We keep losing jobs from LED and power-chip makers because we have nothing that thins sapphire and silicon carbide unattended. I want a fully automatic wafer back grinder, cassette in, cassette out. Wafers up to 150 mm come bonded on 200 mm carriers 1.5 mm thick, up to 3 mm for the stack, in standard 200 mm cassettes with 25 slots at 6.35 mm pitch. Some customers still run 125 mm carriers and would like those to go through too. Aim for 250 µm off sapphire at 12 wafers an hour, thickness within 3 µm across the wafer, and seven hours without anyone reloading.

It has to stand in 1.6 by 2.8 m under a 2.5 m ceiling, doors shut, and weigh no more than 7 tonnes. The room is held within 1 °C. Customers give us three-phase 200 V on a 125 A feed, dry air at 5 bar, pure water, chilled water and an exhaust duct. One fitter should be able to change a grinding wheel from the side aisle. Nobody may get at a running wheel, and in a power cut nothing may drop and the guards stay locked. If the house air fails, the machine must come to rest undamaged.

We'll build about 30 a year, and I'd like each one to cost us under 400,000 euros. We're a normal special-machine builder: machining, grinding, sheet metal, welding, plastics work and assembly here or nearby, plus the usual suppliers for castings, forgings, mouldings, extrusions, ceramics, heat treatment, coatings, electronics and catalogue drives. Tell me what you'd build and where it falls short.

**Design reasoning**

**How many wheels, and how they stand**

Twelve wafers an hour is 300 s each. I assume that a diamond wheel holds 0.3 µm/s in sapphire, and half that for the last 30 µm. The first 220 µm then take 733 s and the finish 200 s. With two coarse wheels and one finisher, each coarse wheel needs 367 s, which is too slow. Three coarse wheels need 244 s each. So I want four spindles, and a fifth chuck that is unloaded, cleaned and loaded while the others grind. With about 15 s for lifting and moving, that gives 259 s, or 13.9 an hour.

Five stations in line don't fit. A spindle holder is 384 mm across its guides, so four of them and a 250 mm load chuck make a row of 1,786 mm. With a 1,010 mm handling bay in front, that leaves 4 mm of the 2.8 m for the rear wall and every gap. I put the chucks on a turntable instead, on a radius of 270 mm. Neighbouring chucks, 250 mm across, stand 67 mm apart and clear the drip ring round the centre post by 9 mm.

A 300 mm wheel has its 4 mm rim over the chuck's axis when its spindle stands at 270 + 148 = 418 mm. It then covers only the outer half of the wafer, which leaves the inner half free for a two-finger thickness gauge on the post.

The table steps 72° four times, then turns back 288°. Endless turning would need slip rings for five servos and a five-way vacuum union. Turning back costs about 3 s in five wafers, and cables and hoses simply roll round a drum in the base. A toothed belt round the table's rim, from a geared servo, gives 234 N m for much less than a ring torque motor would cost.

**Keeping 3 µm**

For the cut I allow 500 N of thrust. A column standing only on its outer foot would have that thrust 320 mm inside its leg, a rocking moment of 160 N m. So each column is a bridge, from a leg on the base to a post that rises through the turntable. Its wall curves round the spindle, which brings the rail face to 45 mm from the spindle's axis; a flat wall would have to stand behind the holder's 115 mm radius. The rails lie 160 mm either side of the axis, so the cut, at 148 mm, falls between them.

A slewing bearing under the table would put its rolling error into every wafer. Instead the table floats on three bronze air pads while it steps, and settles on them to grind. The pads measure 43,400 mm² together, so even 500 kg needs only 0.11 MPa under them. The centre roller bearing locates the table sideways and leaves it free to rise.

The spindles run in porous graphite air bushes with a 0.02 mm gap. Ball bearings are cheaper, but their running error would use up too much of the 3 µm. The motor gives 15 N m at 4,000 rpm, which is 6.3 kW and about 100 N at the rim. Four inverters at 21 A, the servos at 24 A and the controls at 3 A come to about 111 A. Spindles of 7.5 kW would bring it to 127 A, more than the feed gives. A water jacket round each stator takes the heat: 900 W into 3 l/min is a rise of about 4 K.

Each head has a ball screw, a braked servo, a linear scale and an air counterbalance. The drive gives 2,700 N.

The chuck is porous alumina, 196 mm across, in a dense alumina frame. At -80 kPa it holds a 200 mm carrier with 2,400 N against that 100 N. Its housing stands on one fixed foot and two hollow M20 x 1 posts. One degree on a post moves the carrier's rim by 1.4 µm, so tilt can be set from above with the chuck in place. Each chuck is ground by the machine itself, to a cone only some microns high.

**Clean hands, wet hands**

Seven hours at twelve is 84 wafers: three cassettes hold 75, so there are four, round one robot. Its reach is 150 + 150 + 200 = 500 mm, and the load chuck is 716 mm away. A longer arm would also carry slurry back to the cassettes. So a separate pad on a straight 800 mm slide serves the chuck, a spinner that rinses and dries, and a centring table. Of these, the robot touches only the last two.

Between 3 mm stacks the blade has 3.35 mm. It is 2.4 mm thick with its foil, leaving about 0.5 mm above and below. With 0.45 kg at 132 mm and a neck 48 mm wide, a 2.2 mm alumina blade sags 0.2 mm. Aluminium would sag 1.1 mm and touch, so it is alumina.

A stainless case holds the spray. Partitions on the table stand 16 mm above the chucks' faces and wipe under rubber lips, which shut off the load station. Above the centre bearing, a skirt laps the cover's hub by 25 mm over a V-ring.

**Making thirty a year**

The base is grey iron. Solid, it would weigh 6.9 t, so it is ribbed into nine cells, with core holes to let the sand out. Base, post, turntable and columns are cast from foam patterns, which spares us stored pattern equipment for 30 or 60 of each a year. Chuck housings come to 150 a year, enough for a proper pattern and core box, and they have 1.5° of draft. Cases and covers are laser-cut and folded, because no press tool would pay. The frame is welded from 50 by 50 and 100 by 50 mm tube with a 5 mm wall, which gives an M5 screw a full diameter of thread. Spindle shafts are hardened stainless, ground and balanced. The robot's links are milled aluminium on bought hollow actuators, so its lines run inside the joints. Motors, rails, screws, rolling bearings, valves and drives are catalogue parts.

We level the base, then fit post, pads and the turntable with its chuck drives already built in. Water case, columns and heads follow. The welded frame is lowered over all this and bolted to the base. Then come utilities, deck, robot and transfer, then electrics and covers.

**Stopping safely**

The service doors are held by spring bolts that need power to open, and the feeds by spring brakes. I estimate a spindle's inertia at 0.22 kg m², so 15 N m stops it from 419 rad/s in about 6 s. A delayed relay frees the doors only after that. But it counts seconds, not turns, so each spindle needs a standstill monitor that keeps them bolted if braking fails. The rail that carries the switchgear has only 2 mm left, so the monitors' place and wiring have still to be worked out. If the house air fails, a 20 l receiver behind a check valve feeds the bushes: at 60 l/min a spindle, 10 s takes 40 l and drops it from 5 to 3 bar.

**Check against the brief**

- **Space:** met. Over handles, stop button and signal tower it measures 1,450 by 2,533 by 2,225 mm, against 1,600 by 2,800 by 2,500.
- **Mass:** met by estimate, at 6,000 of 7,000 kg.
- **Electrical feed:** met at rated load, at about 111 of 125 A.
- **Air, water and exhaust:** ports are drawn; the flows are still to be added up.
- **Seven hours:** met. 100 slots last 8.3 h at twelve an hour, and 7.2 h at my estimated rate.
- **Rate and 3 µm:** to be tested. Both hang on the wheels, the 3 µm also on how far the room's 1 °C tilts the spindles and how even carrier and glue are. For silicon carbide I have no removal rate yet; wheel trials must give it.
- **200 mm carriers and 3 mm stacks:** to be tested. Both fit by size, but the blade has only about 0.5 mm above and below, and a carrier can rise only 0.6 mm in its slot. That needs careful teaching, and the cassettes' tolerances added up first.
- **125 mm carriers:** missed. Blade and centring pins can hold them, but they leave chuck pores open, and at the 4.76 mm pitch usual for 125 mm cassettes the blade won't pass between 3 mm stacks. They need a second chuck frame with a smaller plate, a smaller blade that clears their cassettes' walls, and their own cassette seats. With 3 mm stacks in every other slot the blade has 6.5 mm, but four cassettes then hold only 52, or 4.3 h.
- **Wheel change:** open. It needs an aisle on both sides, and you name one; please ask your customers. With one, the far heads need another way in. The 306 mm wheel, 2.3 kg, passes a 330 mm hatch, and each hatch serves two heads; the time is to be tested.
- **Guards and power cut:** missed in part. Spring bolts keep the service doors shut, and brakes hold the feeds and the robot's lift. The transfer pad's ejector valve keeps its position without power, because one that closed would drop the wafer. But the standstill monitors are missing, the clear cassette doors have only magnet catches, and the pad's cylinder locks only at the top. If the house air fails too, the pad may still lose its vacuum and drop a wafer. The clear doors need spring bolts too, and something on their panes for the bolts to grip. The pad needs a rod lock that grips at any height, with a valve to release it, as all ten valve outlets are taken. It also needs a small vacuum tank behind a check valve; how long that tank holds a wafer is to be tested. The stopping time is to be tested.
- **Air failure:** missed in part, the rest to be tested. The receiver covers a braked stop, but the chucks' vacuum comes from an ejector on the same air and has no reserve, so a wafer may come loose under a wheel unless the heads lift at once. The control therefore lifts them as soon as the air set's pressure switch trips: the feeds' 2,700 N raise a head of about 110 kg even without its counterbalance. Whether the wheels are clear in time is to be tested. The spinner holds its wafer by the same air, so the control brakes it at the same signal; whether it stands before the wafer slips is to be tested. If power fails too, it coasts and may throw its wafer, so the pad's vacuum tank must serve it too. If power and air fail together, the heads can't lift, and wheels that coast may outlast the receiver. So the inverters are set to brake on the wheels' own energy, about 19 kJ each, which is to be tested. The chuck valves keep their position without power, but a vacuum tank behind a check valve must still hold the wafers until the wheels stand; a leak test gives its size. The table's air pads have no reserve either: caught in mid-step, it settles on them still turning, so they need a small receiver.
- **Cost:** not costed; a priced parts list with our hours must show it under 400,000 euros. The belt drive, the turn-back table, foam patterns and folded sheet serve it.

Other weak spots remain. The cut loads a spindle with 77 N m (500 N at 148 mm and, at right angles, 100 N at 205 mm), and I estimate that the bushes carry 91 N m at half their gap, a thin margin that a loaded spindle must prove on the bench. A new wheel reaches 5 mm below the chuck's face at the feed's lower stop, so only the control keeps it off; the feed needs a stop that is reset as the wheel wears. The 24 V supply is rated 20 A and sees 20.4 A with everything on, inside its 25 A reserve only below 40 °C, so it must give way to a larger one, whose place on the full rail has also to be worked out. A chuck housing comes out only with the table cover off. The large panels' cut edges are not brushed before coating, so paint may be thin there until the drawings ask for it.

The model that follows doesn't yet have the standstill monitors, the clear doors' bolts, the pad's rod lock, the two vacuum tanks, the air pads' receiver, the feeds' resettable stops, the larger 24 V supply or the parts for 125 mm carriers. All but the last hold up its release; whether it may go out without the 125 mm parts is yours to say.

design.py (build123d, millimetres) builds the pieces and their assembly, and ends with product, the parts list, where each made piece names the folder of its shop programs. Its other words: bodies: what moves as one, the first standing still; joins: how the copies of a body hold; joints: a tree, each at 0 in the pose drawn; stops: copies that meet at the end of a range; loops: pins that close a linkage; couples: gears, screws, belts and cables; order: each copy with the way it comes from, and how far; show: about six seconds of the product at work; yearly: how many are made in a year; spec: the ratings, loads, sizes and flows of such a product; drives: what moves each axis; tools: tool points with their payload; harnesses: wires and cables with their ends, holds and runs, cut to length. Part 1 of 9:

FILE: design.py
"""Fully automatic wafer back grinder: four air spindles over five vacuum chucks, fed by a robot from four cassettes."""

from contextlib import contextmanager
from math import acos, asin, atan2, cos, degrees, hypot, radians, sin, tan

from build123d import *


def polar(r, angle):
    return r * cos(radians(angle)), r * sin(radians(angle))


def circle_of(count, d, start=0):
    return [polar(d / 2, start + 360 * k / count) for k in range(count)]


def grid(xs, ys):
    return [(x, y) for x in xs for y in ys]


def about(size, middle=0):
    return middle - size / 2, middle + size / 2


def shifted(points, by):
    return [(x + by[0], y + by[1]) for x, y in points]


def mid(span):
    return (span[0] + span[1]) / 2


def corners(sides):
    """Where neighbouring sides meet; a side is the angle of its normal and its distance from the origin."""
    return [((p * sin(radians(b)) - q * sin(radians(a))) / sin(radians(b - a)), (q * cos(radians(a)) - p * cos(radians(b))) / sin(radians(b - a)))
            for (a, p), (b, q) in zip(sides, sides[1:])]


# ---------------------------------------------------------------- sizes

# Metric screws: coarse pitch, ISO 273 clearance hole, and head diameter, height and key of ISO 4762 and ISO 7380
PITCH = {3: 0.5, 4: 0.7, 5: 0.8, 6: 1, 7: 1, 8: 1.25, 10: 1.5, 12: 1.75, 16: 2, 24: 3}
CLEAR = {3: 3.4, 4: 4.5, 5: 5.5, 6: 6.6, 8: 9, 10: 11, 12: 13.5, 16: 17.5}
CAP_HEAD = {3: (5.5, 3, 2.5), 4: (7, 4, 3), 5: (8.5, 5, 4), 6: (10, 6, 5), 8: (13, 8, 6), 10: (16, 10, 8), 12: (18, 12, 10), 16: (24, 16, 14)}
BUTTON_HEAD = {3: (5.7, 1.65, 2), 4: (7.6, 2.2, 2.5), 5: (9.5, 2.75, 3), 6: (10.5, 3.3, 4)}
SHOULDER, SHOULDER_HOLE, SHOULDER_THREAD, SHOULDER_HEAD = 7, 8, 7, (11, 2.7)  # DIN 923 M5
G18, G14, G12 = 9.73, 13.16, 20.96  # ISO 228 pipe threads G1/8, G1/4, G1/2
PIPE_NAMES = {G18: "G1/8", G14: "G1/4", G12: "G1/2"}
PITCH.update({G18: 0.907, G14: 1.337, G12: 1.814})
BEARING_PRESS, SHRINK = 0.02, 0.08  # interference on the diameter
BEARING_NIP = 0.04  # a seat that clamps an outer ring is shallower than the ring is wide
RELIEF_WIDTH, RELIEF_DEPTH, QUENCH_R, DRILL_POINT = 3, 0.5, 0.5, 118

# Enclosure; places on its front and rear are (x, z), on its sides (y, z)
WIDTH, DEPTH, HEIGHT = 1400, 2500, 2000
SIDE_X, FRONT_Y = WIDTH / 2, 50
SKIRT, SPLIT, GAP = 70, 792, 4
BAY_SEAM, DOOR_SEAM = 1060, 1780
SHEET, FOLD, DOOR_FOLD = 1.5, 20, 15
LOWER_Z, UPPER_Z = (SKIRT, SPLIT - GAP / 2), (SPLIT + GAP / 2, HEIGHT)
CONSOLE_X, TRIM_X = (-SIDE_X, -290), (-290, -280)
CONSOLE_DEPTH, CONSOLE_BEVEL = FRONT_Y + FOLD, 14
FRONT_PANEL_X = (TRIM_X[1] + 3, SIDE_X)
BAY_PANEL_Y, REAR_PANEL_Y = (FRONT_Y + FOLD + 2, BAY_SEAM - GAP / 2), (BAY_SEAM + GAP / 2, DEPTH - FOLD - GAP)
FASTENER_Z, FASTENER_HOLE = 685, (18, 30)
FRONT_FASTENERS = grid(about(660, 196), [FASTENER_Z])
BAY_FASTENERS = grid(about(650, mid(BAY_PANEL_Y)), [FASTENER_Z])
SIDE_FASTENERS = grid(about(980, mid(REAR_PANEL_Y)), [FASTENER_Z])
REAR_FASTENERS = grid(about(1000), [FASTENER_Z])
SERVICE_OPENINGS_X, SERVICE_OPENINGS_Z = ((-460, -150), (-35, 80), (480, 590)), (170, 350)
COVER_REST_X = (461, 496)
KNOB_AT, LOCK_AT, PULL_AT, PULL_SCREWS = (815, 1612), (1812, 1854), (1752, 1098), grid([0], about(100))
KEEPER, KEEPER_DEPTH, KEEPER_OFF, LOCK_TURN = (30, 100), (-FOLD - 9, -FOLD - 6), 35, 90
BOLT_AT, BOLT_X, BOLT_THROW, LINER, HOOK_PLAY, PANEL_TILT = (11, -9), (-20, 18), 24, 1, 3, 2.5
SIDE_STOP_AT, SIDE_STOP_D, SIDE_STOP_DEPTH = (1137, 1388), 100, 30

# Console
BEZEL_Z, SCREEN_AT, SCREEN, SCREEN_FRAME = (1325, 1645), (mid(CONSOLE_X), 1482), (304, 228), (326, 256)
SCREEN_SCREWS = grid(about(380), about(200))
BUTTON_X, STOP_Z, RESET_Z, POWER_Z, USB_Z = -360, 1254, 1192, 1131, 1070
BUTTON_HOLE, SMALL_HOLE, USB_HOLE = 22.3, 16.2, (17, 10)  # IEC 60947-5-1 holes of 22 and 16
STOP_TRAVEL = 4
CAP_Z = (HEIGHT - 15, HEIGHT)
CONSOLE_SIDE_SCREWS = grid([200, 1250, 1370, 1600, 1700, 1920], [-58])
CAP_SCREWS = grid(about(300, mid(CONSOLE_X)), [-45])
TOWER_X, TOWER_D, TOWER_LAMPS_Z, TOWER_LAMP = -545, 42, 2111, 35

# Windows and their clear doors: middle and width
FRONT_WINDOW, SIDE_WINDOW, WINDOW_Z = (115, 686), (673, 724), (835, 1533)
PANE, LINTEL_Z, JAMB = 6, 1495, 24
HINGE_Z, HINGE_LENGTH, KNUCKLE, HINGE_INSET, DOOR_SWING = (969, 1439), 66, 7, 1.5, 110
HINGE_DOOR_SCREWS, HINGE_FRAME_SCREWS = grid([14], (-22, 0, 22)), grid([12], about(44))
HANDLE_FROM_MIDDLE, HANDLE_Z, HANDLE_PITCH, HANDLE_PLATE = 113, 873, 100, (174, 52)
CATCH_Z, CATCH_SCREWS = 860, grid(about(44), [0])
MULLION_AT, MULLION, MULLION_HANDLE_X, MULLION_HANDLES_Z = (180, 104), (30, 12), 6, (968, 1400)
SERVICE_HINGE_Z, SERVICE_PIVOT, SERVICE_SWING = (1100, 1750), 8, 113
INTERLOCK_SCREWS = grid(about(70), [0])

# Welded frame of 50 x 50 x 5 and 100 x 50 x 5 tube, whose wall gives the covers' screws a full diameter of thread
TUBE, TUBE_WALL, TUBE_R = 50, 5, 6
FRAME_X, FRAME_Y = SIDE_X - FOLD, (FRONT_Y + FOLD, DEPTH - FOLD)
POST_X, CLEAR_X = (FRAME_X - TUBE, FRAME_X), about(2 * (FRAME_X - TUBE))
MID_Y = about(TUBE, BAY_SEAM)
BAY_Y, GRIND_Y = (FRAME_Y[0] + TUBE, MID_Y[0]), (MID_Y[1], FRAME_Y[1] - TUBE)
SILL_Z, WAIST_Z, HEADER_Z, TOP_Z = (75, 125), (670, 770), (1540, 1590), (1940, 1990)
FRONT_FEET, REAR_FEET, FOOT_PLATE = about(1266), about(1100), 12
WINDOW_FRAME = 5
FRONT_COVER_TOP, FRONT_COVER_POST, FRONT_COVER_JAMB = grid((-200, 580), [mid(TOP_Z)]), [(mid(POST_X), 950)], [(-264, 950)]
SIDE_COVER_TOP, SIDE_COVER_POSTS = grid((200, 950), [mid(TOP_Z)]), grid((FRAME_Y[0] + TUBE / 2, MID_Y[0] + 12), [1020])
REAR_COVER_FASTENERS = grid(about(2 * mid(POST_X)), (950, 1850))
LEFT_COVER_FASTENERS = grid((FRAME_Y[0] + TUBE / 2, MID_Y[0] + 8), (880, 1850))
CONSOLE_STAY_Z = 180
FRONT_ROOF_SCREWS_Y, REAR_ROOF_SCREWS_Y = about(600, mid(BAY_Y)), about(900, mid(GRIND_Y))
TIE_SCREWS_X, TIE_SCREWS_Z = about(1000), (mid(SILL_Z), mid(WAIST_Z))
PAN_Z, MAINS_AT, MAINS_HOLE = (SILL_Z[0] - 2, SILL_Z[0]), (-530, 700), 50.5
MAINS_GLAND_Z, DRIP_TRAY, DRIP_TRAY_TAB, TRAY_SENSOR_AT = 190, (about(900), (MID_Y[1] - 10, FRAME_Y[1] + SHEET), 25), about(50), (210, 2375)
LEAK_AT, LEAK_D, LEAK_TIE = (-260, 890), 36, (-260, 970)
BAY_FAN_AT, BAY_FAN, BAY_FAN_SCREWS = (440, 820), 200, circle_of(2, 240, 45)
FAN_AT, FAN, FAN_SCREWS = (-60, 700), 400, [(-185, -185), (185, 185)]  # the unit lies on the ceiling, and two screws locate it

# Grinding base and turntable, from the table's axis
TABLE_Y, STATIONS, STEP, LOAD_ANGLE = 1650, 5, 72, -90
BASE_X, BASE_Y, BASE_Z, BASE_WALL, BASE_TOP, BASE_FLOOR = about(1250), (MID_Y[1] - TABLE_Y, 700), (80, 690), 50, 70, 45
MOUNTS = grid(about(1080), (BASE_Y[0] + 85, BASE_Y[1] - 85))
WELL_D, WELL_Z, POST_SPIGOT, BASE_PAD = 700, 520, 200, 6
TUNNEL_X, TUNNEL_Z, WELL_OPENING, FRONT_PORT = about(250), (195, 300), ((-75, 45), (297, 343)), ((0, 135), (530, 605))
HAND_HOLE, MOTOR_DOOR = (about(200), (570, 660)), ((-140, 20), (330, 470))
RING_HOSE_AT, RINSE_HOSE_AT, READER_CABLE_AT, INDEX_PIT = (110, -450), (-120, -495), (530, mid(BASE_Y)), 124
LOOP_R, LOOP_ANCHOR, LOOP_TIE, LOOP_BIGHT = (177, 325), 76, -24, -54  # the loop of cables and hoses in the well: drum, outer leg and the angles of its ends and its bight
POST_D, POST_BORE, POST_FLANGE, POST_FLAT, POST_SCREWS = 236, 90, 35, 114, circle_of(4, 300)
CENTRE_BEARING = (240, 300, 28)  # NU 1848
RING_D, RING_Z, RING_SCREWS, GALLERY_R, RING_PORT_Z = (720, 860), (BASE_Z[1] - 4, 720), circle_of(6, 790), 379, 705
PAD_D, PAD_ANGLES, PAD_SPAN, PAD_SCREWS = (730, 838), (-90, 30, 150), 40, [polar(392, a) for a in about(34)]
ORIFICE, ORIFICE_WAY, ORIFICES, PAD_GROOVE = 0.5, 3, grid([388], range(-90, 91, 20)), (5, 3)
TABLE_D, TABLE_Z, WEIR_D = 848, (740, 800), 850
INDEX_AT, INDEX_TRACK_Z, INDEX_FACE_Z = (0, 535), (744, 775), 722
INDEX_BELT_Z, INDEX_MOUNT_Z = about(30, mid(INDEX_TRACK_Z)), (BASE_Z[1] + 14, INDEX_FACE_Z + 12)
INDEX_TEETH, INDEX_PULLEY_D, TABLE_TEETH, TABLE_PULLEY_D, TOOTH_GAP = 32, 80.1, 330, 839, (5.2, 3.6)  # ISO 13050 H8M: teeth, outside diameters, and a gap's width and depth
GEARBOX_FLANGE, GEARBOX_PILOT, GEARBOX_SCREWS = 115, 90, circle_of(4, 103)
INDEX_MOUNT_SCREWS, TENSION_SCREW, TENSION_LUG = circle_of(4, 156, 45), [(0, BASE_Z[1] + 7)], (about(40), (BASE_Y[1] - 30, BASE_Y[1]))
INDEX_SHAFT, INDEX_SET_SCREW = (20, 60), [(0, mid(INDEX_BELT_Z))]
MOTOR_KEY, KEY_PROUD, KEY_PLAY = 6, 2.5, 0.3  # DIN 6885 key 6 x 6
TAPE_D, TAPE_Z, READER_ANGLE, READER_SCREWS = 830, (776, 786), 0, grid([465], about(24))

# Chuck, from its own axis with x outward
CHUCK_R, CHUCK_Z = 270, 950
WAFER_D, WAFER_T = 200, 0.725  # SEMI M1, 200 mm
CHUCK_TOP_D, CHUCK_D, POROUS_D, POROUS_T = 210, 250, 196, 6  # wafer chuck 200
FRAME_SPIGOT, FRAME_FLANGE, VACUUM_WELL = (59.95, 5), 12, 40
CHUCK_BASE_Z, CHUCK_SCREWS, CHUCK_BASE_SCREWS = (906, 926), circle_of(3, 228, 60), circle_of(3, 80)
CHUCK_BEARING, HOUSING_BORE, HOUSING_Z, HOUSING_FLANGE_Z = (50, 80, 16), 73, (742, 891), (812, 852)  # 7010
SLEEVE_Z, SHAFT_WAIST = (HOUSING_Z[0] + CHUCK_BEARING[2], HOUSING_Z[1] - CHUCK_BEARING[2]), 49
HOUSING_SEAT = CHUCK_BEARING[1] - BEARING_PRESS / 2  # seats in class M5; only the outer rings are tight
HOUSING_D, HOUSING_EAR, HOUSING_DRAFT, HOUSING_FILLET = 110, 20, 1.5, 3
TILT_POSTS, TILT_FOOT_AT, TILT_FOOT_D = [polar(CHUCK_D / 2 + 20, angle) for angle in about(120)], (-78, 0), 26  # the posts stand outside the chuck's rim
TILT_COLLAR, TILT_THREAD, TILT_TAP_Z = (24, 8), (11, 34), (HOUSING_FLANGE_Z[0], HOUSING_FLANGE_Z[1] - 13)
TILT_KEY, TILT_KEY_WAY, TILT_PORT_D, TILT_SCREW = 12, 14.5, 30, 70
CHUCK_PULLEY, MOTOR_PULLEY, CHUCK_PULLEY_Z, CHUCK_BELT_Z = (80, 126.2), (24, 37.1), 714, (720, 735)  # teeth and outside diameter, 5M
CHUCK_MOTOR_R, CHUCK_MOTOR_Z, MOTOR_WAY_R = 290, 750, 195
CHUCK_MOTOR_AT = shifted([polar(CHUCK_MOTOR_R, STEP / 2)], (-CHUCK_R, 0))[0]
SHAFT_TAIL, UNION_TOP, UNION_STAY, VACUUM_BORE, CHUCK_SHAFT_BORE = CHUCK_PULLEY_Z - 11, CHUCK_PULLEY_Z - 18, (-80, 0), 8, 16
UNION_PORT_Z, CARRIER_Z, CARRIER_TIE, FIRST_CABLED = UNION_TOP - 45, (662, 665), (218, -30), 3
CHUCK_KEY, CHUCK_KEY_R = (about(12), about(20, CHUCK_PULLEY_Z + 15)), (15, 23)  # DIN 6885 key 12 x 8
SHAFT_THREAD_Z = (SHAFT_TAIL, CHUCK_PULLEY_Z + 2)
CHUCK_SPIGOT, CHUCK_CORD, CHUCK_GLAND = (40, 6), 2, (45.2, 1.5)  # the O-ring round the spigot is squeezed by a quarter
PARTITION_END, PARTITION_SCREW = 423, (385, 2)  # the screw's radius, and its angle past the partition
COVER_SPACER, COVER_SPACERS, COVER_D = 70, circle_of(STATIONS, 2 * PARTITION_SCREW[0], LOAD_ANGLE + STEP / 2 + PARTITION_SCREW[1]), 880
COVER_Z, COLLAR_D, HUB_D, PARTITION_TOP = TABLE_Z[1] + COVER_SPACER, 204, 256, CHUCK_Z + 16
HUB_BORE, HUB_TOP, V_RING, LABYRINTH = POST_D + 4, CHUCK_Z + 8, (6.5, 8), 3  # the V-ring's body, and its height as fitted
DRIP_RING_D, DRIP_RING_Z = 272, (HUB_TOP - 25, PARTITION_TOP + 12)
TONGUE_Z, TONGUE, MOTOR_HATCH_D, PLUG_RIM = DRIP_RING_Z[0] - 12, 4, 112, (124, 3)

# Water case
WET = 2
CASE_FRONT, CASE_SIDE, CASE_REAR, CASE_WHEEL = 472, 572, 602, 583
CASE_SIDES = [(-90, CASE_FRONT), (-18, CASE_WHEEL), (0, CASE_SIDE), (54, CASE_WHEEL), (90, CASE_REAR), (126, CASE_WHEEL), (180, CASE_SIDE), (198, CASE_WHEEL), (270, CASE_FRONT)]
CASE_FLOOR_Z, RIM_Z, RIM, LID_Z = (785, 788), (1143, 1148), 22, (1150, 1150 + WET)
FOAM, FOAM_GAP, RINSE_Z, RINSE_D = 3, LID_Z[0] - RIM_Z[1], 900, 6
CASE_LEGS = grid(about(780), [-410]) + grid(about(1000), [250])
LOAD_GATE_X, LOAD_GATE_Z = about(620), 945
BAFFLE_R, BAFFLE_Z, LID_SEAT_D = (DRIP_RING_D / 2 + LABYRINTH, PARTITION_END + 4, 550), PARTITION_TOP + 28, POST_D - 24
LIP_R, LIP_Z, LIP_CLAMP = (BAFFLE_R[0] + 1, BAFFLE_R[1] - 1), (PARTITION_TOP - 2, BAFFLE_Z + 20), 5
LIP_SCREWS = grid([mid(LIP_R) + 115 * k for k in (-1, 0, 1)], [mid((BAFFLE_Z, LIP_Z[1]))])
BASIN_SIDES, BASIN_Z, BASIN_OUTLET_X = [(180, 110), (243, 112), (270, 107), (332, 102.5)], (914, 962), (-195, -12)  # its sides from the parked pad's middle
LID_SCREWS = grid(about(780), [11 - CASE_FRONT]) + grid(about(2 * CASE_SIDE - RIM), [90]) + grid(about(200), [CASE_REAR - 11])
HATCH_AT, HATCH, HATCH_PANE, HATCH_SCREWS = (90, 1025), (330, 190), (380, 226), grid(about(356), about(150))
DRAIN_D, EXHAUST_D, EXHAUST_AT = 38, 100, (0, 522)
GAUGE_PIVOT, GAUGE_LIFT, GAUGE_SCREWS = (150, 995), 40, grid(about(36), [1035])
GAUGE_SEAT_Z, GAUGE_WAY_Z, GAUGE_PORTS = (980, 1057), 1014, grid(about(9), [1018])
CLEANER_AT, CLEANER_ARM, CLEANER_PARK, CLEANER_SWING, CLEANER_LIFT, CLEANER_ARM_Z = (30, -517), 200, 35, 62, 25, 1070
STAND_BORE, STAND_TIE_Z, RINSE_TIE_Z = 47, 820, 750
CLEANER_SCREWS, STONE, STONE_SCREWS = grid(about(88), about(52)), 30, [(-11, -11), (11, 11)]

# Bridge column and feed, from the spindle's axis with y toward the column
WHEEL_D, RIM_WIDTH, GRINDING_FORCE = 300, 4, 500  # newtons, in the rough cut of sapphire
SPINDLE_R = CHUCK_R + (WHEEL_D - RIM_WIDTH) / 2
HANDS = {1: -1, 2: 1, 3: -1, 4: 1}
BRIDGE_Z, COLUMN_FACE, COLUMN_BACK, BULGE_R, LEG_R = (1155, 1580), 45, 165, (122, 235), (590, 670)
COLUMN_FOOT, COLUMN_FOOT_SCREWS, COLUMN_POST_SCREWS = 45, [(618, 16), (612, 226), (648, 226)], grid([72], about(36))
COLUMN_FOOT_HOLE, COLUMN_SPOT_FACE = 18.5, 28  # ISO 273 coarse and DIN 974-1 for M16: shanks and heads stay clear wherever the dowel puts the foot
COLUMN_TIP, COLUMN_PAD, COLUMN_DOWEL, DOWEL, SPOT = 52, 4, (640, 32), (10, 60), 2
FEED_STROKE, WHEEL_LIFT = 120, 100
SEGMENT_HEIGHT, RIM_SEAT, WHEEL_WEAR = 6, 3, 5  # at the lower stop a worn-out wheel just reaches the chuck, and its ring stays clear
RAILS_X, RAIL, RAIL_Z = about(320), (28, 26), (1180, BRIDGE_Z[1])  # size 30 profile rail
RAIL_SCREWS_Z = [RAIL_Z[0] + 40 + 80 * k for k in range(5)]
GUIDE_BLOCK, GUIDE_STEEL, GUIDE_SCREWS = (60, 97), 70, grid(about(40), about(40))
SCREW_AT, BALANCE_AT, SCREW_D, SCREW_LEAD, NUT_SCREWS = (-150, -75), (150, -75), 25, 5, circle_of(4, 51, 45)
FEED_PLATE_Z, FEED_PLATE_SCREWS = (BRIDGE_Z[1], 1605), grid(about(404), [78]) + grid(about(240), [150])
CYLINDER_SCREWS = grid(about(56.5), about(56.5))  # ISO 15552, bore 63
SCREW_BEARING, SCREW_HOUSING = (20, 52, 22.2), 95  # 3304
SERVO, SERVO_PILOT, SERVO_SHAFT, SERVO_SCREWS = 80, 70, (19, 40), circle_of(4, 90, 45)  # 80 frame servo flange
MOTOR_SEAT_D = SERVO_PILOT + 2  # a chuck's motor slides 0.8 each way on its screws, to tension the belt
SCALE_X, SCALE_SCREWS_Z = 222, (1240, 1520)

# Spindle and holder, heights from the cutting face of a worn-out wheel
HOLDER_Z, HOLDER_FLOOR, HOLDER_D, WING_X, WING, LUG_Z = (230, 510), 254, 230, 192, 30, (345, 395)
GUIDES_Z, READ_HEAD_SCREWS = about(175, mid(HOLDER_Z)), grid([-WING / 2], about(36, mid(HOLDER_Z)))
CASING_D, CASING_Z, CASING_FLANGE_Z, CASING_END_SCREWS = 160, (80, 550), (HOLDER_FLOOR + 1, HOLDER_FLOOR + 19), circle_of(3, 150, 90)
CASING_SCREWS, JACK_SCREWS, JACK = circle_of(3, 182, 90), circle_of(3, 182, 102), (10, 20)  # three pairs that pull and push
LEAK_WAY, LEAK_WAY_D, GUTTER_D, GUTTER_DEPTH = polar(75, 45), 4, (26, 42), 6
JOURNAL_D, JOURNAL_Z, AIR_GAP, THRUST_D, THRUST_T, THRUST_SCREWS = 80, (105, 305), 0.02, 134, 20, circle_of(3, 63)
BUSH_D, BUSH_FLANGE, BUSH_LENGTH, VENT_D, VENT_Z = 104, (138, 10), 90, 4, mid(JOURNAL_Z) + 6
GALLERY_AT, GALLERY_D, GALLERY_STEP_Z = (0, -58.5), (7, 8), 200
JACKET_D, JACKET_Z, JACKET_SEALS_Z, JACKET_PORTS_Z = 140, (340, CASING_Z[1]), (349, 536), (370, 520)
SEAL_RAMP, PORT_RECESS, CAP_SPIGOT, CAP_FLATS = (1, 3), 14, 5, 116  # a ramp's depth and length
CHANNELS, CHANNEL_WIDTH, CHANNEL_D, JACKET_RIB, RIB_FLAT_R = 4, 38, 130, 6, 65.2
JACKET_LAND_D, JACKET_RIB_D = JACKET_D - 0.06, JACKET_D - 0.2  # the lands at its ends centre the jacket; the ribs swell as the stator is shrunk in
STATOR_D, ROTOR_D, ROTOR_Z, ROTOR_SEAT, DISC_SEAT, WATER_BORE = 120, 75, (370, 515), 45, 48, 8
MOUNT_Z, MOUNT_SPIGOT, NOSE_Z, NECK_D, MOUNT_SCREWS, WHEEL_SCREWS = (30, 50), 230, 46, 82, circle_of(4, 54, 45), circle_of(6, 274)
SPINDLE_TOP, UNION_SCREWS, WHEEL_JETS = CASING_Z[1] + 15, grid(about(56), [0]), circle_of(12, MOUNT_SPIGOT + 16, 15)
WHEEL_SEAT_Z, BALANCE_HOLES = 10, circle_of(12, 200, 15)
SPINDLE_BORES = (22, 290), (16, 475), (WATER_BORE, SPINDLE_TOP)  # wider toward the nose, so that the spin drives the water down
SPINDLE_COVES = (JOURNAL_D, MOUNT_Z[1]), (JOURNAL_D, JOURNAL_Z[0]), (DISC_SEAT, JOURNAL_Z[1]), (ROTOR_SEAT, ROTOR_Z[0])
MOUNT_WAYS, MOUNT_WAY_Z = ((6, 60), (5, 8)), MOUNT_Z[0] - 6
LEAD_AT, FEED_MOTOR_LENGTH, HOSE_BRACKET_T = (0, 48), 150, 5
FLANGE_D, AIR_PORT_Z, WATER_PORT_Z, HEAD_TIE = 200, mid(CASING_FLANGE_Z), SPINDLE_TOP + 44, (-124, SPINDLE_TOP + 130)
CASING_PORTS = [(0, -FLANGE_D / 2, AIR_PORT_Z), *((0, -CASING_D / 2, z) for z in JACKET_PORTS_Z)]

# Cassette bay
ROBOT_AT = (FRONT_WINDOW[0], SIDE_WINDOW[0])
CASSETTE_ANGLES, CASSETTE_R, BAY_WALL_R, BAY_WALL_END = (-112, -68, -22, 22), 455, 335, 358
SHELF_Z, STAGE_T, STAGE_SCREWS, PORT, PORT_Z = (884, 890), 10, grid((-60, 60), [0]), 224, (905, 1128)
CASSETTE_HEIGHT, SLOTS, SLOT_PITCH, FIRST_SLOT, SLOT_WIDTH = 203, 25, 6.35, 25.4, 202.4  # wafer slots 200
H_BAR, CASSETTE_BACK, SENSOR_D, SENSOR_NUT, SENSOR_RECESS = 12, 110, 10, (13, 3), 17
STRIP_ALONG, STRIP_SCREWS_Z = 108, (1150, 1470)

# Deck and robot
DECK_Z, DECK_SCREWS = (WAIST_Z[1], 790), grid(about(2 * mid(POST_X)), (400, 940))
LINK, LINK_T, HAND, HAND_T, BLADE_T, BLADE_WIDTH, BLADE_SLOT = 150, 44, 200, 8.6, 2.2, 108, 72
ROBOT_STROKE, ROBOT_LIFT, TRUNK_D, TRUNK, TRUNK_SINK = 200, 45, 100, 232, 5  # at its lowest the blade passes under a cassette's first wafer
LARGE_JOINT = dict(name="Large joint", rating=(8, 28, 180), body=(70, 54), flange=94, screws=circle_of(4, 82, 45), screw=4, output=50, bolts=circle_of(3, 36, 60), bolt=5)
SMALL_JOINT = dict(name="Small joint", rating=(2, 4.8, 300), body=(48, 36), flange=68, screws=circle_of(3, 58), screw=3, output=34, bolts=circle_of(3, 24, 60), bolt=4)
JOINT_FLANGE, JOINT_RISE, JOINT_BORE, ARM_TIE, ARM_CHANNEL, ARM_ROOF = 6, 12, 14, 70, 30, LINK_T - 4
HAND_END, HAND_WAYS, BLADE_PORT, BLADE_RECESS, FOIL = 68, ((4, 26), (2.5, 0)), 52, HAND - 49, 0.2
BLADE_SCREWS = grid([BLADE_PORT], about(30))
SLIDER, SLIDER_HEIGHT, CARRIAGE, SLIDER_END, CARRIAGE_SCREWS = (60, 45), 60, 90, 24, grid(about(28), about(44))
MAST_X, MAST_SCREWS = (135, 160), grid([147.5], (-35, 0, 35))
BRACKET_T, BRACKET_DROP, BRACKET_TIE = 14, 46, -90

# Transfer line, from the load chuck with x along the line and y toward the robot
TRANSFER_ANGLE, TRANSFER_STROKE, PAD_PARK, SPINNER_X, CENTRING_X = 243, 800, 205, 470, 790
ARM_REACH, ARM_T, PAD_T, PAD_LIFT, PAD_FACE_Z, VACUUM_PAD_SCREWS = 170, 12, 27, 75, 1023, circle_of(3, 40, 60)  # the pad lands before its stroke ends
LIFTER, LIFTER_PLATE, LIFTER_SCREWS = (83, 36, 112), 10, grid(about(30), [0])
BEAM_Y, BEAM_Z, BEAM_POSTS_X, BEAM_POST, BEAM_POST_SCREWS = (-150, -110), (1088, 1168), (640, 940), 60, grid(about(36), [0])
BEAM_WALL, BEAM_R = 3, 4
SLIDER_HOLE, SLIDER_HEAD_WAY = 7, 12  # ISO 273 coarse for the slider's M6 screws, which stand far apart, and the way for their heads
BEAM_SCREWS = [q for x in BEAM_POSTS_X for q in shifted(BEAM_POST_SCREWS, (x, mid(BEAM_Y)))]
CHAIN_ANCHOR, CHAIN_TOP, CHAIN_SCREWS, LIFTER_PORTS, DECK_WAY = 590, 1262, grid(about(28), [-10]), grid([0], (3, 13)), (615, -225)
CHAIN, CHAIN_FOOT = (17, 12.5), [(CHAIN_ANCHOR - 20, mid(BEAM_Y) - 13)]
SMALL_TABLE_D, BOWL_D, BOWL_TOP, BOWL_SCREWS, BOWL_DRAIN = 66, 280, 922, circle_of(3, 116), (112, 0)
BOWL_WALL, BOWL_FLOOR_Z, SLEEVE_D = 5, (DECK_Z[1] + 16, DECK_Z[1] + 24), (30, 40)
SPLASH_RING_D, SPLASH_RING_Z, RING_LIP, RING_LIFT = 250, (815, BOWL_TOP + 5), 8, 75
RING_LUG_X, RING_LUG, RING_LUG_Z = 156, (about(22), (-12, 38)), (DECK_Z[1] + 15, SPLASH_RING_Z[1])
RING_GUIDE_AT, RING_GUIDE, RING_ROD_TOP = (RING_LUG_X, 26), (10, 130), RING_LUG_Z[0] + 18
SPINNER_LENGTH, SPINNER_SCREWS = 96, circle_of(4, 70, 45)  # 60 frame servo flange
NOZZLE_AT, NOZZLE_Z, NOZZLE_SWING = (560, -170), 1055, 62
STEPPER_HEIGHT, STEPPER_SHAFT, STEPPER_SCREWS = 105, 10, grid([0], about(58))
CENTRING_Z, CENTRING_LEGS, PIN_R, PIN_D, PIN_SHOE = (920, 932), circle_of(3, 280, 60), 120, 8, (20, 10)
SEAT_Z, CENTRING_D, CENTRING_WAY = (928, 938), 300, (0, -185)
PLATE_TURN, PLATE_WAYS, PLATE_WAY_Z = -9, ((6, -64), (5, -5)), SEAT_Z[0] - 2.5
PIN_ANGLES, PIN_TRAVEL = range(30, 360, 60), 68  # the pins close from 232 to 122
PIN_SKEW, CAM_TURN = 25, 64  # guides and cam slots slant opposite ways, so that the pressure angle stays below 35 degrees
PIN_SHUT = Vector(PIN_R, 0) - Vector(polar(PIN_TRAVEL, -PIN_SKEW))
CAM_SLOT = PIN_SHUT.rotate(Axis.Z, -CAM_TURN) - Vector(PIN_R, 0)

# Electrics and utilities: width, height and depth of each unit, and its places on the plate
CHASSIS_Y, CHASSIS_Z, CHASSIS_T, CHASSIS_SCREWS_Z = 400, (140, 660), 2.5, (240, 560)
INVERTER, INVERTERS_AT = (130, 260, 170), grid((545, 405, -405, -545), [525])
AMPLIFIER, AMPLIFIERS_AT = (72, 190, 190), grid((-290, 5, 87, 169, 290), [520])
ROBOT_CONTROL, ROBOT_CONTROL_AT = (80, 220, 180), [(-80, 505)]
COMPUTER, COMPUTER_AT = (110, 220, 200), [(-185, 505)]
DUCT_Z, DUCT_SCREWS_X, DIN_Z, DIN_X, DIN_SCREWS_X = 325, (-500, 0, 500), 215, (-600, 430), (-590, -85, 420)
DUCT_SLOT = 14  # the slots in the duct's floor take up the scatter of the screws' places, and its growth when warm
TERMINAL_DEPTH, TERMINAL_PITCH = 26, 7.5
CONTROL_DEPTHS = (44, 58)  # an amplifier's terminals for 24 V and for safe torque off, each in and out
BOARD, BOARD_AT, BOARD_SCREWS, BOARD_STAND = (160, 100), (525, DIN_Z), grid(about(150), about(90)), 12
ISOLATOR, ISOLATOR_OUT, ISOLATOR_Z, ISOLATOR_HANDLE = (120, 200, 68), 65, 560, 45
BASE_STUD, FRAME_STUD, CHASSIS_STUD = (200, 176), (540, mid(SILL_Z)), (205, 152)
UTILITY_X, UTILITY_Z, UTILITY_T, UTILITY_SCREWS = about(1220), (150, 660), 6, grid(about(1190), (180, 640))
PORT_PITCH = 45
LANES = [-415 + PORT_PITCH * k for k in range(8)]  # the ports of each head stand in one lane, over all four blocks
LONG_ROW, SHORT_ROW = ([x - mid((LANES[0], LANES[count - 1])) for x in LANES[:count]] for count in (8, 5))
AIR_MANIFOLD, AIR_MANIFOLD_AT, AIR_ROWS = (400, 80, 30), [(LANES[0] - LONG_ROW[0], 515)], about(46)
WATER_VALVES, WATER_VALVES_AT, GAUGE_JETS = (400, 90, 34), [(LANES[0] - LONG_ROW[0], 415)], grid(about(10), about(10))
WATER_MANIFOLD, WATER_MANIFOLD_AT = (260, 50, 30), [(LANES[0] - SHORT_ROW[0], 295)]
PAST_PORT = 8  # a gallery runs on beyond its last port
AIR_WAYS, WATER_WAYS, WATER_WAY_Z = ((16, 0), (14, LONG_ROW[0] - PAST_PORT)), ((11, -12), (8, SHORT_ROW[0] - PAST_PORT)), 11
FLOW_SWITCHES, FLOW_SWITCHES_AT = (260, 70, 34), [(LANES[0] - SHORT_ROW[0], 220)]
AIR_SET, AIR_SET_AT, AIR_SET_PORTS, AIR_HOSES = (150, 230, 80), [(500, 290)], (-55, -15), (12, 8)
VACUUM_UNIT, VACUUM_UNIT_AT, VACUUM_FACE = (240, 300, 72), [(285, 310)], 36
CHUCK_PORTS, EJECTOR_PORT, FLUSH_PORT = grid(range(-60, 101, 40), [66]), (-40, 116), (-90, 96)
RECEIVER_AT, RECEIVER, RECEIVER_SCREWS, RECEIVER_PORTS = (518, 588), (206, 740), circle_of(2, 236, -45), ((-10, 133, 90), (22, 133, 70))
RECEIVER_TIE, SENSOR_TIE = (LANES[5], 648), (-140, 170)
VALVE_ISLAND, VALVE_ISLAND_AT = (290, 80, 70), [(0, 400)]
ISLAND_PORTS, ISLAND_SUPPLY = grid(range(-115, 81, 15), [-28]), (112, -24)

# Ladders and tray that carry hoses and cables: their lanes, and the places of the ties
LADDER_T, LADDER_WIDTH, LADDER_LANES = 3, 120, (35, 0, -35)
ROOF_LADDER_X, ROOF_LADDER_Z, ROOF_TIES_Y = CLEAR_X[1] - LADDER_WIDTH / 2, TOP_Z[0] + 6, range(1320, 2201, 110)
CROSS_LADDER_Z, CROSS_TIES_X, RISER_TIES_Z, RISER_X = 1820, range(400, -141, -135), range(1650, 809, -140), (LANES[0] - 25, LANES[3] + 25)
TRAY_WIDTH, TRAY_Z, TRAY_LANES, TRAY_TIES_Y, TRAY_SCREWS = 230, (200, 202), range(-96, 97, 32), range(-535, 666, 120), grid(about(160), [180])
BAY_LADDER_Z, BAY_TIES_Y, CABLE_WAY_X, BULKHEAD_TIES_Z = WAIST_Z[0] + 8, range(560, 781, 110), about(110), range(1080, 1741, 110)
CHASSIS_TIES, FLANGE_TIES_Z, FLANGE_LANES, POST_TIES_Z, CEILING_TIE = grid((-60, 46, 200, 250), [372]), range(300, 521, 110), (200, 245), (860, 950, 1040, 1165, 1290), (-450, 380)
PAN_TIES_X, PAN_ROWS, PAN_TIES_Y, PAN_FEEDERS = (200, -100, -400), (200, 165), range(620, 861, 120), grid([300], (450, 485, 540))
UNDER_DECK_TIES, FRONT_DECK_TIES, SIDE_DECK_TIES = [(-300, 640), (-130, 660), (-30, 600), (0, 880), (30, 560), (35, 900), (-110, 820)], grid((170, 450), [165]), grid([595], (600, 350))
CLEANER_TIE, FRAME_BOND_TIE, BOWL_DRAIN_WAY = 110, (440, 140), (-330, 830)
SENSORS_WAY, TRANSFER_WAY, POST_LADDER_AT = (595, 165), (-304, 240), (CLEAR_X[0] + 15, BAY_Y[0] - 10)


# ---------------------------------------------------------------- features

ADD, CUT = Mode.ADD, Mode.SUBTRACT
CENTRE = [(0, 0)]
PLUS_X, MINUS_X, PLUS_Y, MINUS_Y, UP, DOWN = (1, 0, 0), (-1, 0, 0), (0, 1, 0), (0, -1, 0), (0, 0, 1), (0, 0, -1)
AXES = {"X": PLUS_X, "Y": PLUS_Y, "Z": UP}


def across(axis, at):
    """The sketch plane across an axis; its points are (y, z), (x, z) or (x, y)."""
    return {"X": Plane.YZ.offset(at), "Y": Plane.XZ.offset(-at), "Z": Plane.XY.offset(at)}[axis]


def pull(sketch, span, axis="Z", mode=ADD):
    extrude(sketch.sketch, span[1] - span[0], dir=AXES[axis], mode=mode)


def block(u, v, span, r=0, axis="Z", mode=ADD, at=CENTRE):
    with BuildSketch(across(axis, span[0])) as sketch:
        with Locations(*shifted(at, (mid(u), mid(v)))):
            if r:
                RectangleRounded(abs(u[1] - u[0]), abs(v[1] - v[0]), r)
            else:
                Rectangle(abs(u[1] - u[0]), abs(v[1] - v[0]))
    pull(sketch, span, axis, mode)


def pocket(u, v, span, r=0, axis="Z", at=CENTRE):
    block(u, v, span, r, axis, CUT, at)


def boss(d, span, at=CENTRE, axis="Z", mode=ADD, bore=0):
    with BuildSketch(across(axis, span[0])) as sketch:
        with Locations(*at):
            Circle(d / 2)
            if bore:
                Circle(bore / 2, mode=CUT)
    pull(sketch, span, axis, mode)


def holes(d, span, at=CENTRE, axis="Z"):
    boss(d, span, at, axis, CUT)


def drilling(steps, mouth, at=CENTRE, axis="Z"):
    """A stepped passage from its mouth inward; a step is a size and where it ends, in the drill's point."""
    for d, end in steps:
        holes(d, (mouth, end), at, axis)
        with Locations(*(Plane(across(axis, end).from_local_coords(p), z_dir=Vector(AXES[axis]) * (end - mouth)) for p in at)):
            Cone(d / 2, 0, d / 2 / tan(radians(DRILL_POINT / 2)), align=(Align.CENTER, Align.CENTER, Align.MIN), mode=CUT)


def counterbored(size, span, seat, at=CENTRE, axis="Z"):
    """Clearance holes over the span, sunk from its second end down to the seat."""
    holes(CLEAR[size], span, at, axis)
    holes(CAP_HEAD[size][0] + 1, (seat, span[1]), at, axis)


def prism(points, span, r=0, axis="Z", mode=ADD):
    with BuildSketch(across(axis, span[0])) as sketch:
        Polygon(*points, align=None)
        if r:
            fillet(sketch.vertices(), r)
    pull(sketch, span, axis, mode)


def hexagon(flats, span, mode=ADD):
    prism(circle_of(6, flats / cos(radians(30))), span, mode=mode)


def revolved(profile, mode=ADD):
    with BuildSketch(Plane.XZ) as sketch:
        Polygon(*profile, align=None)
    revolve(sketch.sketch, Axis.Z, mode=mode)


def turned(start, *steps, lead=0.5, mode=ADD):
    """Steps (diameter, up to z) from start upward, with a lead-in at both ends."""
    profile, z = [], start
    for d, end in steps:
        profile, z = profile + [(d / 2, z), (d / 2, end)], end
    (first, _), (last, _), inward = profile[0], profile[-1], lead if mode == ADD else -lead
    if lead:
        profile = [(first - inward, start), (first, start + lead), *profile[1:-1], (last, z - lead), (last - inward, z)]
    revolved([(0, start), *profile, (0, z)], mode)


def bored(start, *steps, lead=0.5):
    turned(start, *steps, lead=lead, mode=CUT)


def relief(d, start):
    """The groove that the wheel runs out in, at the shoulder of a ground seat."""
    boss(d + 2 * RELIEF_DEPTH, (start, start + RELIEF_WIDTH), bore=d - 2 * RELIEF_DEPTH, mode=CUT)


def cove(r, z, facing=0):
    """The relief of a hardened piece: a half circle about (r, z) that is open outward (0), upward (90) or downward (-90)."""
    with BuildSketch(Plane.XZ) as sketch:
        with Locations(*shifted([polar(1, facing)], (r, z))):
            SlotCenterToCenter(2, RELIEF_WIDTH, rotation=facing)
    revolve(sketch.sketch, Axis.Z, mode=CUT)


def floor_radius(part, d, z):
    """Rounds the floor's corner in the holes of this size that end at z, against cracks in the quench."""
    fillet(part.edges().filter_by(GeomType.CIRCLE).filter_by_position(Axis.Z, z - 0.1, z + 0.1).filter_by(lambda edge: abs(edge.radius - d / 2) < 0.01), QUENCH_R)


def root_radius(part, z, r):
    """Rounds the inner corner of a turned shoulder."""
    fillet(part.edges().filter_by(GeomType.CIRCLE).filter_by_position(Axis.Z, z - 0.1, z + 0.1).sort_by(SortBy.RADIUS)[0], r)


def lever(d0, d1, to, span, mode=ADD):
    """Two circles, at the origin and at a point, and their common tangents."""
    angle, lean = degrees(atan2(to[1], to[0])), degrees(acos((d0 - d1) / 2 / hypot(*to)))
    near = [polar(d0 / 2, angle + a) for a in (lean, 180, -lean)]
    far = shifted([polar(d1 / 2, angle + a) for a in (-lean, 0, lean)], to)
    with BuildSketch(across("Z", span[0])) as sketch:
        with BuildLine():
            ThreePointArc(*near)
            Line(near[2], far[0])
            ThreePointArc(*far)
            Line(far[2], near[0])
        make_face()
    pull(sketch, span, mode=mode)


def folded(path, t, span, axis="Z"):
    """Sheet of thickness t along a centre line, bent at an inside radius of t."""
    with BuildSketch(across(axis, span[0])) as sketch:
        with BuildLine():
            ends = []
            for side in (t / 2, -t / 2):
                points = [Vector(*p) for p in path]
                ways = [(b - a).normalized() for a, b in zip(points, points[1:])]
                lefts = [Vector(-w.Y, w.X) for w in ways]
                last = first = points[0] + lefts[0] * side
                for corner, a, b, m, n in zip(points[1:], ways, ways[1:], lefts, lefts[1:]):
                    setback = 1.5 * t * tan(radians(a.get_angle(b)) / 2)
                    start, end = corner - a * setback + m * side, corner + b * setback + n * side
                    Line(last, start)
                    TangentArc(start, end, tangent=a)
                    last = end
                ends.append((first, points[-1] + lefts[-1] * side))
                Line(last, ends[-1][1])
            for a, b in zip(*ends):
                Line(a, b)
        make_face()
    pull(sketch, span, axis)


def tray(x, y, depth=FOLD):
    """A cover: its face at z = 0, four edges folded back, the corners relieved."""
    bend, half = 2 * SHEET, SHEET / 2
    for (a, b), (c, d), axis in ((x, y, "Y"), (y, x, "X")):
        folded([(a + half, -depth), (a + half, -half), (b - half, -half), (b - half, -depth)], SHEET, (c + bend, d - bend), axis)


def box_tube(u, v, span, axis, wall=TUBE_WALL, r=TUBE_R):
    block(u, v, span, r, axis)
    pocket((u[0] + wall, u[1] - wall), (v[0] + wall, v[1] - wall), span, r - wall, axis)


def tie_slots(span, at, lengthwise=True, axis="Z"):
    """A bridge between two slots, for a cable tie round a bundle that runs along the sketch's second axis, or across it."""
    slot, sides = (about(5), about(12)), grid(about(15), [0])
    if not lengthwise:
        slot, sides = slot[::-1], [side[::-1] for side in sides]
    pocket(*slot, span, 2.2, axis, [q for spot in at for q in shifted(sides, spot)])


def ring(bore, d, span):
    with BuildPart() as p:
        boss(d, span, bore=bore)
    return p.part


def mirrored(part, plane):
    with BuildPart() as p:
        add(part)
        mirror(about=plane, mode=Mode.REPLACE)
    return p.part


def plan(at, points):
    """Points of a module's plan, in the plan of what carries it."""
    return [tuple((at * Pos(*p)).position)[:2] for p in points]


# ---------------------------------------------------------------- datums of the modules

FRONT = Plane((0, FRONT_Y, 0), (1, 0, 0), (0, -1, 0)).location
RIGHT = Plane((SIDE_X, 0, 0), (0, 1, 0), (1, 0, 0)).location
LEFT = Plane((-SIDE_X, 0, 0), (0, -1, 0), (-1, 0, 0)).location
REAR = Plane((0, DEPTH, 0), (-1, 0, 0), (0, 1, 0)).location
CONSOLE = FRONT * Pos(0, 0, FRONT_Y)
TABLE = Pos(0, TABLE_Y)
STATION = [Rot(0, 0, LOAD_ANGLE + STEP * k) for k in range(STATIONS)]
PARTITIONS = [station * Rot(0, 0, STEP / 2) for station in STATION]
HATCHES = [Plane((side * (CASE_SIDE + FOAM_GAP), TABLE_Y + HATCH_AT[0], HATCH_AT[1]), (0, side, 0), (side, 0, 0)).location for side in (1, -1)]
UTILITIES = REAR * Pos(0, 0, TABLE_Y + BASE_Y[1] + UTILITY_T - DEPTH)
RISER = REAR * Pos(0, 0, GRIND_Y[1] - DEPTH)
BASE_FRONT = FRONT * Pos(0, 0, FRONT_Y - TABLE_Y - BASE_Y[0])
CHASSIS = FRONT * Pos(0, 0, FRONT_Y - CHASSIS_Y)
ISOLATOR_SEAT = LEFT * Pos(ISOLATOR_OUT - CHASSIS_Y, ISOLATOR_Z, CLEAR_X[1] - SIDE_X)
ROBOT = Pos(*ROBOT_AT)
STAGES = [ROBOT * Rot(0, 0, a) * Pos(CASSETTE_R, 0) * Rot(0, 0, 180) for a in CASSETTE_ANGLES]
TRANSFER = Pos(0, TABLE_Y - CHUCK_R) * Rot(0, 0, TRANSFER_ANGLE)
SPINNER = TRANSFER * Pos(SPINNER_X, 0)
BASIN = Pos((TABLE.inverse() * TRANSFER * Pos(PAD_PARK, 0)).position)
NOZZLE = TRANSFER * Pos(*NOZZLE_AT) * Rot(0, 0, 180)
OVER = Rot(180, 0, 0)


def from_robot(along):
    """Bearing and distance from the robot of a place on the transfer line."""
    x, y = plan(ROBOT.inverse() * TRANSFER, [(along, 0)])[0]
    return degrees(atan2(y, x)), hypot(x, y)


CENTRING = TRANSFER * Pos(CENTRING_X, 0) * Rot(0, 0, from_robot(CENTRING_X)[0] - TRANSFER_ANGLE)

# ---------------------------------------------------------------- parts list

pieces = {}
IRON, STEEL, PANEL, INOX, ALU, ALUMINA = "cast iron GJL-300", "mild steel S235", "steel DC01", "stainless steel 304", "aluminium 6061-T6", "ceramic Al2O3"
DARK, PALE, WHITE, GREY, CAST = "#5d6672 paint", "#d2d3d1 paint", "#f1f1f1 paint", "#c3c7cb paint", "#8a9096 paint"
BRIGHT, ANODISED, BLACK = "stainless steel", "aluminium", "black plastic"


def listed(entry):
    def note(make):
        folder = make.__name__.removeprefix("make_")
        pieces[folder.replace("_", " ").capitalize()] = entry if "bought" in entry else {"folder": folder, **entry}
        return make
    return note


def made(material, finish, **more):
    return listed({"material": material, "finish": finish, **more})


def bought(name, finish, grams, material="steel", **more):
    return listed({"bought": name, "finish": finish, "material": material, "grams": grams, **more})


def threads(d, span, at=CENTRE, axis="Z", male=False, pitch=None):
    point = {"X": lambda u, v, w: [w, u, v], "Y": lambda u, v, w: [u, w, v], "Z": lambda u, v, w: [u, v, w]}[axis]
    return [{"male": male, "d": d, "pitch": pitch or PITCH[d], "from": point(*p, span[0]), "to": point(*p, span[1])} for p in at]


# ---------------------------------------------------------------- standard parts


def make_cap_screw(d, length):
    head, high, key = CAP_HEAD[d]
    with BuildPart() as p:
        turned(-length, (d, 0), (head, high), lead=0)
        hexagon(key, (high / 2, high), CUT)
    return p.part


def make_button_screw(d, length):
    head, high, key = BUTTON_HEAD[d]
    with BuildPart() as p:
        revolved([(0, -length), (d / 2, -length), (d / 2, 0), (head / 2, 0), (head / 2, high / 4), (0.7 * key, high), (0, high)])
        hexagon(key, (high / 3, high), CUT)
    return p.part

@bought(f"hexagon flange screw DIN 6921 M10 x {TILT_SCREW}, stainless", BRIGHT, 58, "stainless steel A2", threads=threads(10, (26 - TILT_SCREW, -TILT_SCREW), male=True))
def make_tilt_screw():
    with BuildPart() as p:
        turned(-TILT_SCREW, (10, 0), (22.3, 2), lead=0)
        hexagon(15, (0, 9.2))
    return p.part


@bought("sealing cap screw M10 x 20, stainless, with an O-ring under its head", BRIGHT, 23, "stainless steel A2", threads=threads(10, (0, -20), male=True))
def make_sealing_screw():
    return make_cap_screw(10, 20)


def shoulder_screw(length):
    """Its shoulder seats on metal, and so sets the squeeze of a foam seal."""
    with BuildPart() as p:
        turned(-length - SHOULDER_THREAD, (5, -length), (SHOULDER, 0), SHOULDER_HEAD, lead=0)
        pocket(about(1.2), about(SHOULDER_HEAD[0]), (1.4, SHOULDER_HEAD[1]))
    return p.part


def shouldered(length):
    return bought(f"pan head screw with shoulder DIN 923 M5 x {length}, stainless", BRIGHT, 3 + length // 3, "stainless steel A2",
                  threads=threads(5, (-length, -length - SHOULDER_THREAD), male=True))


@shouldered(WET + FOAM_GAP)
def make_lid_screw():
    return shoulder_screw(WET + FOAM_GAP)


@shouldered(PANE + FOAM_GAP + WET)
def make_hatch_screw():
    return shoulder_screw(PANE + FOAM_GAP + WET)


def make_set_screw(d, length):
    with BuildPart() as p:
        boss(d, (-length, 0))
        hexagon(d / 2, (-2, 0), CUT)
    return p.part


def bearing_ring(sizes, outer):
    bore, d, width = sizes
    track = bore + 0.32 * (d - bore)
    return ring(track + 0.1, d, (0, width)) if outer else ring(bore, track, (0, width))


def spacer(d, flats, length):
    """Hexagon spacer: a stud below, a tapped hole above."""
    with BuildPart() as p:
        hexagon(flats, (0, length))
        boss(d, (-1.5 * d, 0))
        holes(d, (length - 3 * d, length))
    return p.part


def spacer_threads(d, length):
    return threads(d, (0, -1.5 * d), male=True) + threads(d, (length, length - 3 * d))


def servo_case(size, length, pilot, shaft, screws, screw):
    """Flange face at z = 0, the body below it, its corners relieved for the screws."""
    with BuildPart() as p:
        block(about(size), about(size), (24 - length, -8))
        chamfer(p.edges().filter_by(Axis.Z), 0.32 * size)
        block(about(size), about(size), (-8, 0), 5)
        turned(-length, (0.8 * size, 0), (pilot, 3))
        holes(shaft + 0.1, (-40, 3))
        holes(CLEAR[screw], (-8, 0), screws)
    return p.part


def plain_shaft(d, length):
    with BuildPart() as p:
        turned(-39.9, (d, length))
    return p.part


def keyed_shaft(d, length, key):
    with BuildPart() as p:
        add(plain_shaft(d, length))
        block(about(MOTOR_KEY), (length - key - 4, length - 4), (0, d / 2 + KEY_PROUD), 2.99, "X")
    return p.part


def keyway(d, span):
    pocket((0, d / 2 + KEY_PROUD + KEY_PLAY), about(MOTOR_KEY), span)


# ---------------------------------------------------------------- fittings and sockets

FITTING_D, FITTING_HIGH, FITTING_THREAD = {4: 8, 6: 11, 8: 14, 12: 19, 16: 24}, 10, {5: 4, 7: 6, G18: 6, G14: 8, G12: 10}
# Sockets by their family: width, depth (none if round), how far they stand out, and how far the plug stands out of them
SOCKET_SIZES = {"lead": (9, 0, 3, 0), "screw": (18, 0, 3, 2), "M8": (9, 0, 5, 30), "M12": (15, 0, 6, 40), "M17": (21, 0, 6, 52), "RJ45": (16, 15, 2, 22), "D-sub": (31, 13, 4, 34), "USB-A": (15, 8, 1, 24),
                "HDMI": (17, 8, 1, 30), "Mini-Fit": (20, 11, 3, 11), "Micro-Fit": (12, 9, 3, 8), "pluggable": (40, 11, 2, 10), "ferrule": (32, 12, 2, 5)}


def push_in(d, spots, out=UP, deep=10):
    """Push-in fittings that a unit comes with, for a hose of d, and the first of their passage."""
    for spot in spots:
        for size, below, mode in ((FITTING_D[d], 2, ADD), (min(d - 1, 8), deep, CUT)):
            with BuildSketch(Plane(spot, z_dir=out).offset(-below)) as sketch:
                Circle(size / 2)
            extrude(sketch.sketch, below + FITTING_HIGH, mode=mode)


def make_fitting(thread, d):
    with BuildPart() as p:
        turned(-FITTING_THREAD[thread], (thread, 0), (FITTING_D[d] - 1, FITTING_HIGH), lead=0)
        hexagon(max(FITTING_D[d], round(thread + 3)), (0, FITTING_HIGH / 2))
        if d > 12:
            holes(5, (-FITTING_THREAD[thread], FITTING_HIGH), circle_of(4, 8))  # a drain's strainer
        else:
            holes(min(d - 1, thread - 2.5, 8), (-FITTING_THREAD[thread], FITTING_HIGH))
    return p.part


def at_depth(points, z):
    return [(*p, z) for p in points]


def facing(out, kind, *spots):
    return [(kind, spot, out) for spot in spots]


def drive_sockets(size, supplies=(0,)):
    """The terminals of the supply below, and the field bus in and out at the front."""
    _, high, deep = size
    return facing(MINUS_Y, "ferrule", *at_depth(grid(supplies, [15 - high / 2]), TERMINAL_DEPTH)) + facing(UP, "RJ45", *at_depth(grid(about(24), [high / 2 - 110]), deep))


def on_top(size, kind, xs, depths):
    return facing(PLUS_Y, kind, *((x, size[1] / 2 - 15, z) for x, z in grid(xs, depths)))


def on_end(size, side, kind, *ys):
    return facing((side, 0, 0), kind, *((side * (size[0] / 2 - 15), y, 20) for y in ys))


SOCKETS = {
    "Spindle stator": facing(UP, "screw", (*LEAD_AT, JACKET_Z[1] - 10)),
    "Feed motor case": facing(DOWN, "M17 8", (0, 0, -FEED_MOTOR_LENGTH)),
    "Scale reader": facing(MINUS_X, "lead", (-9, 0, 24)),
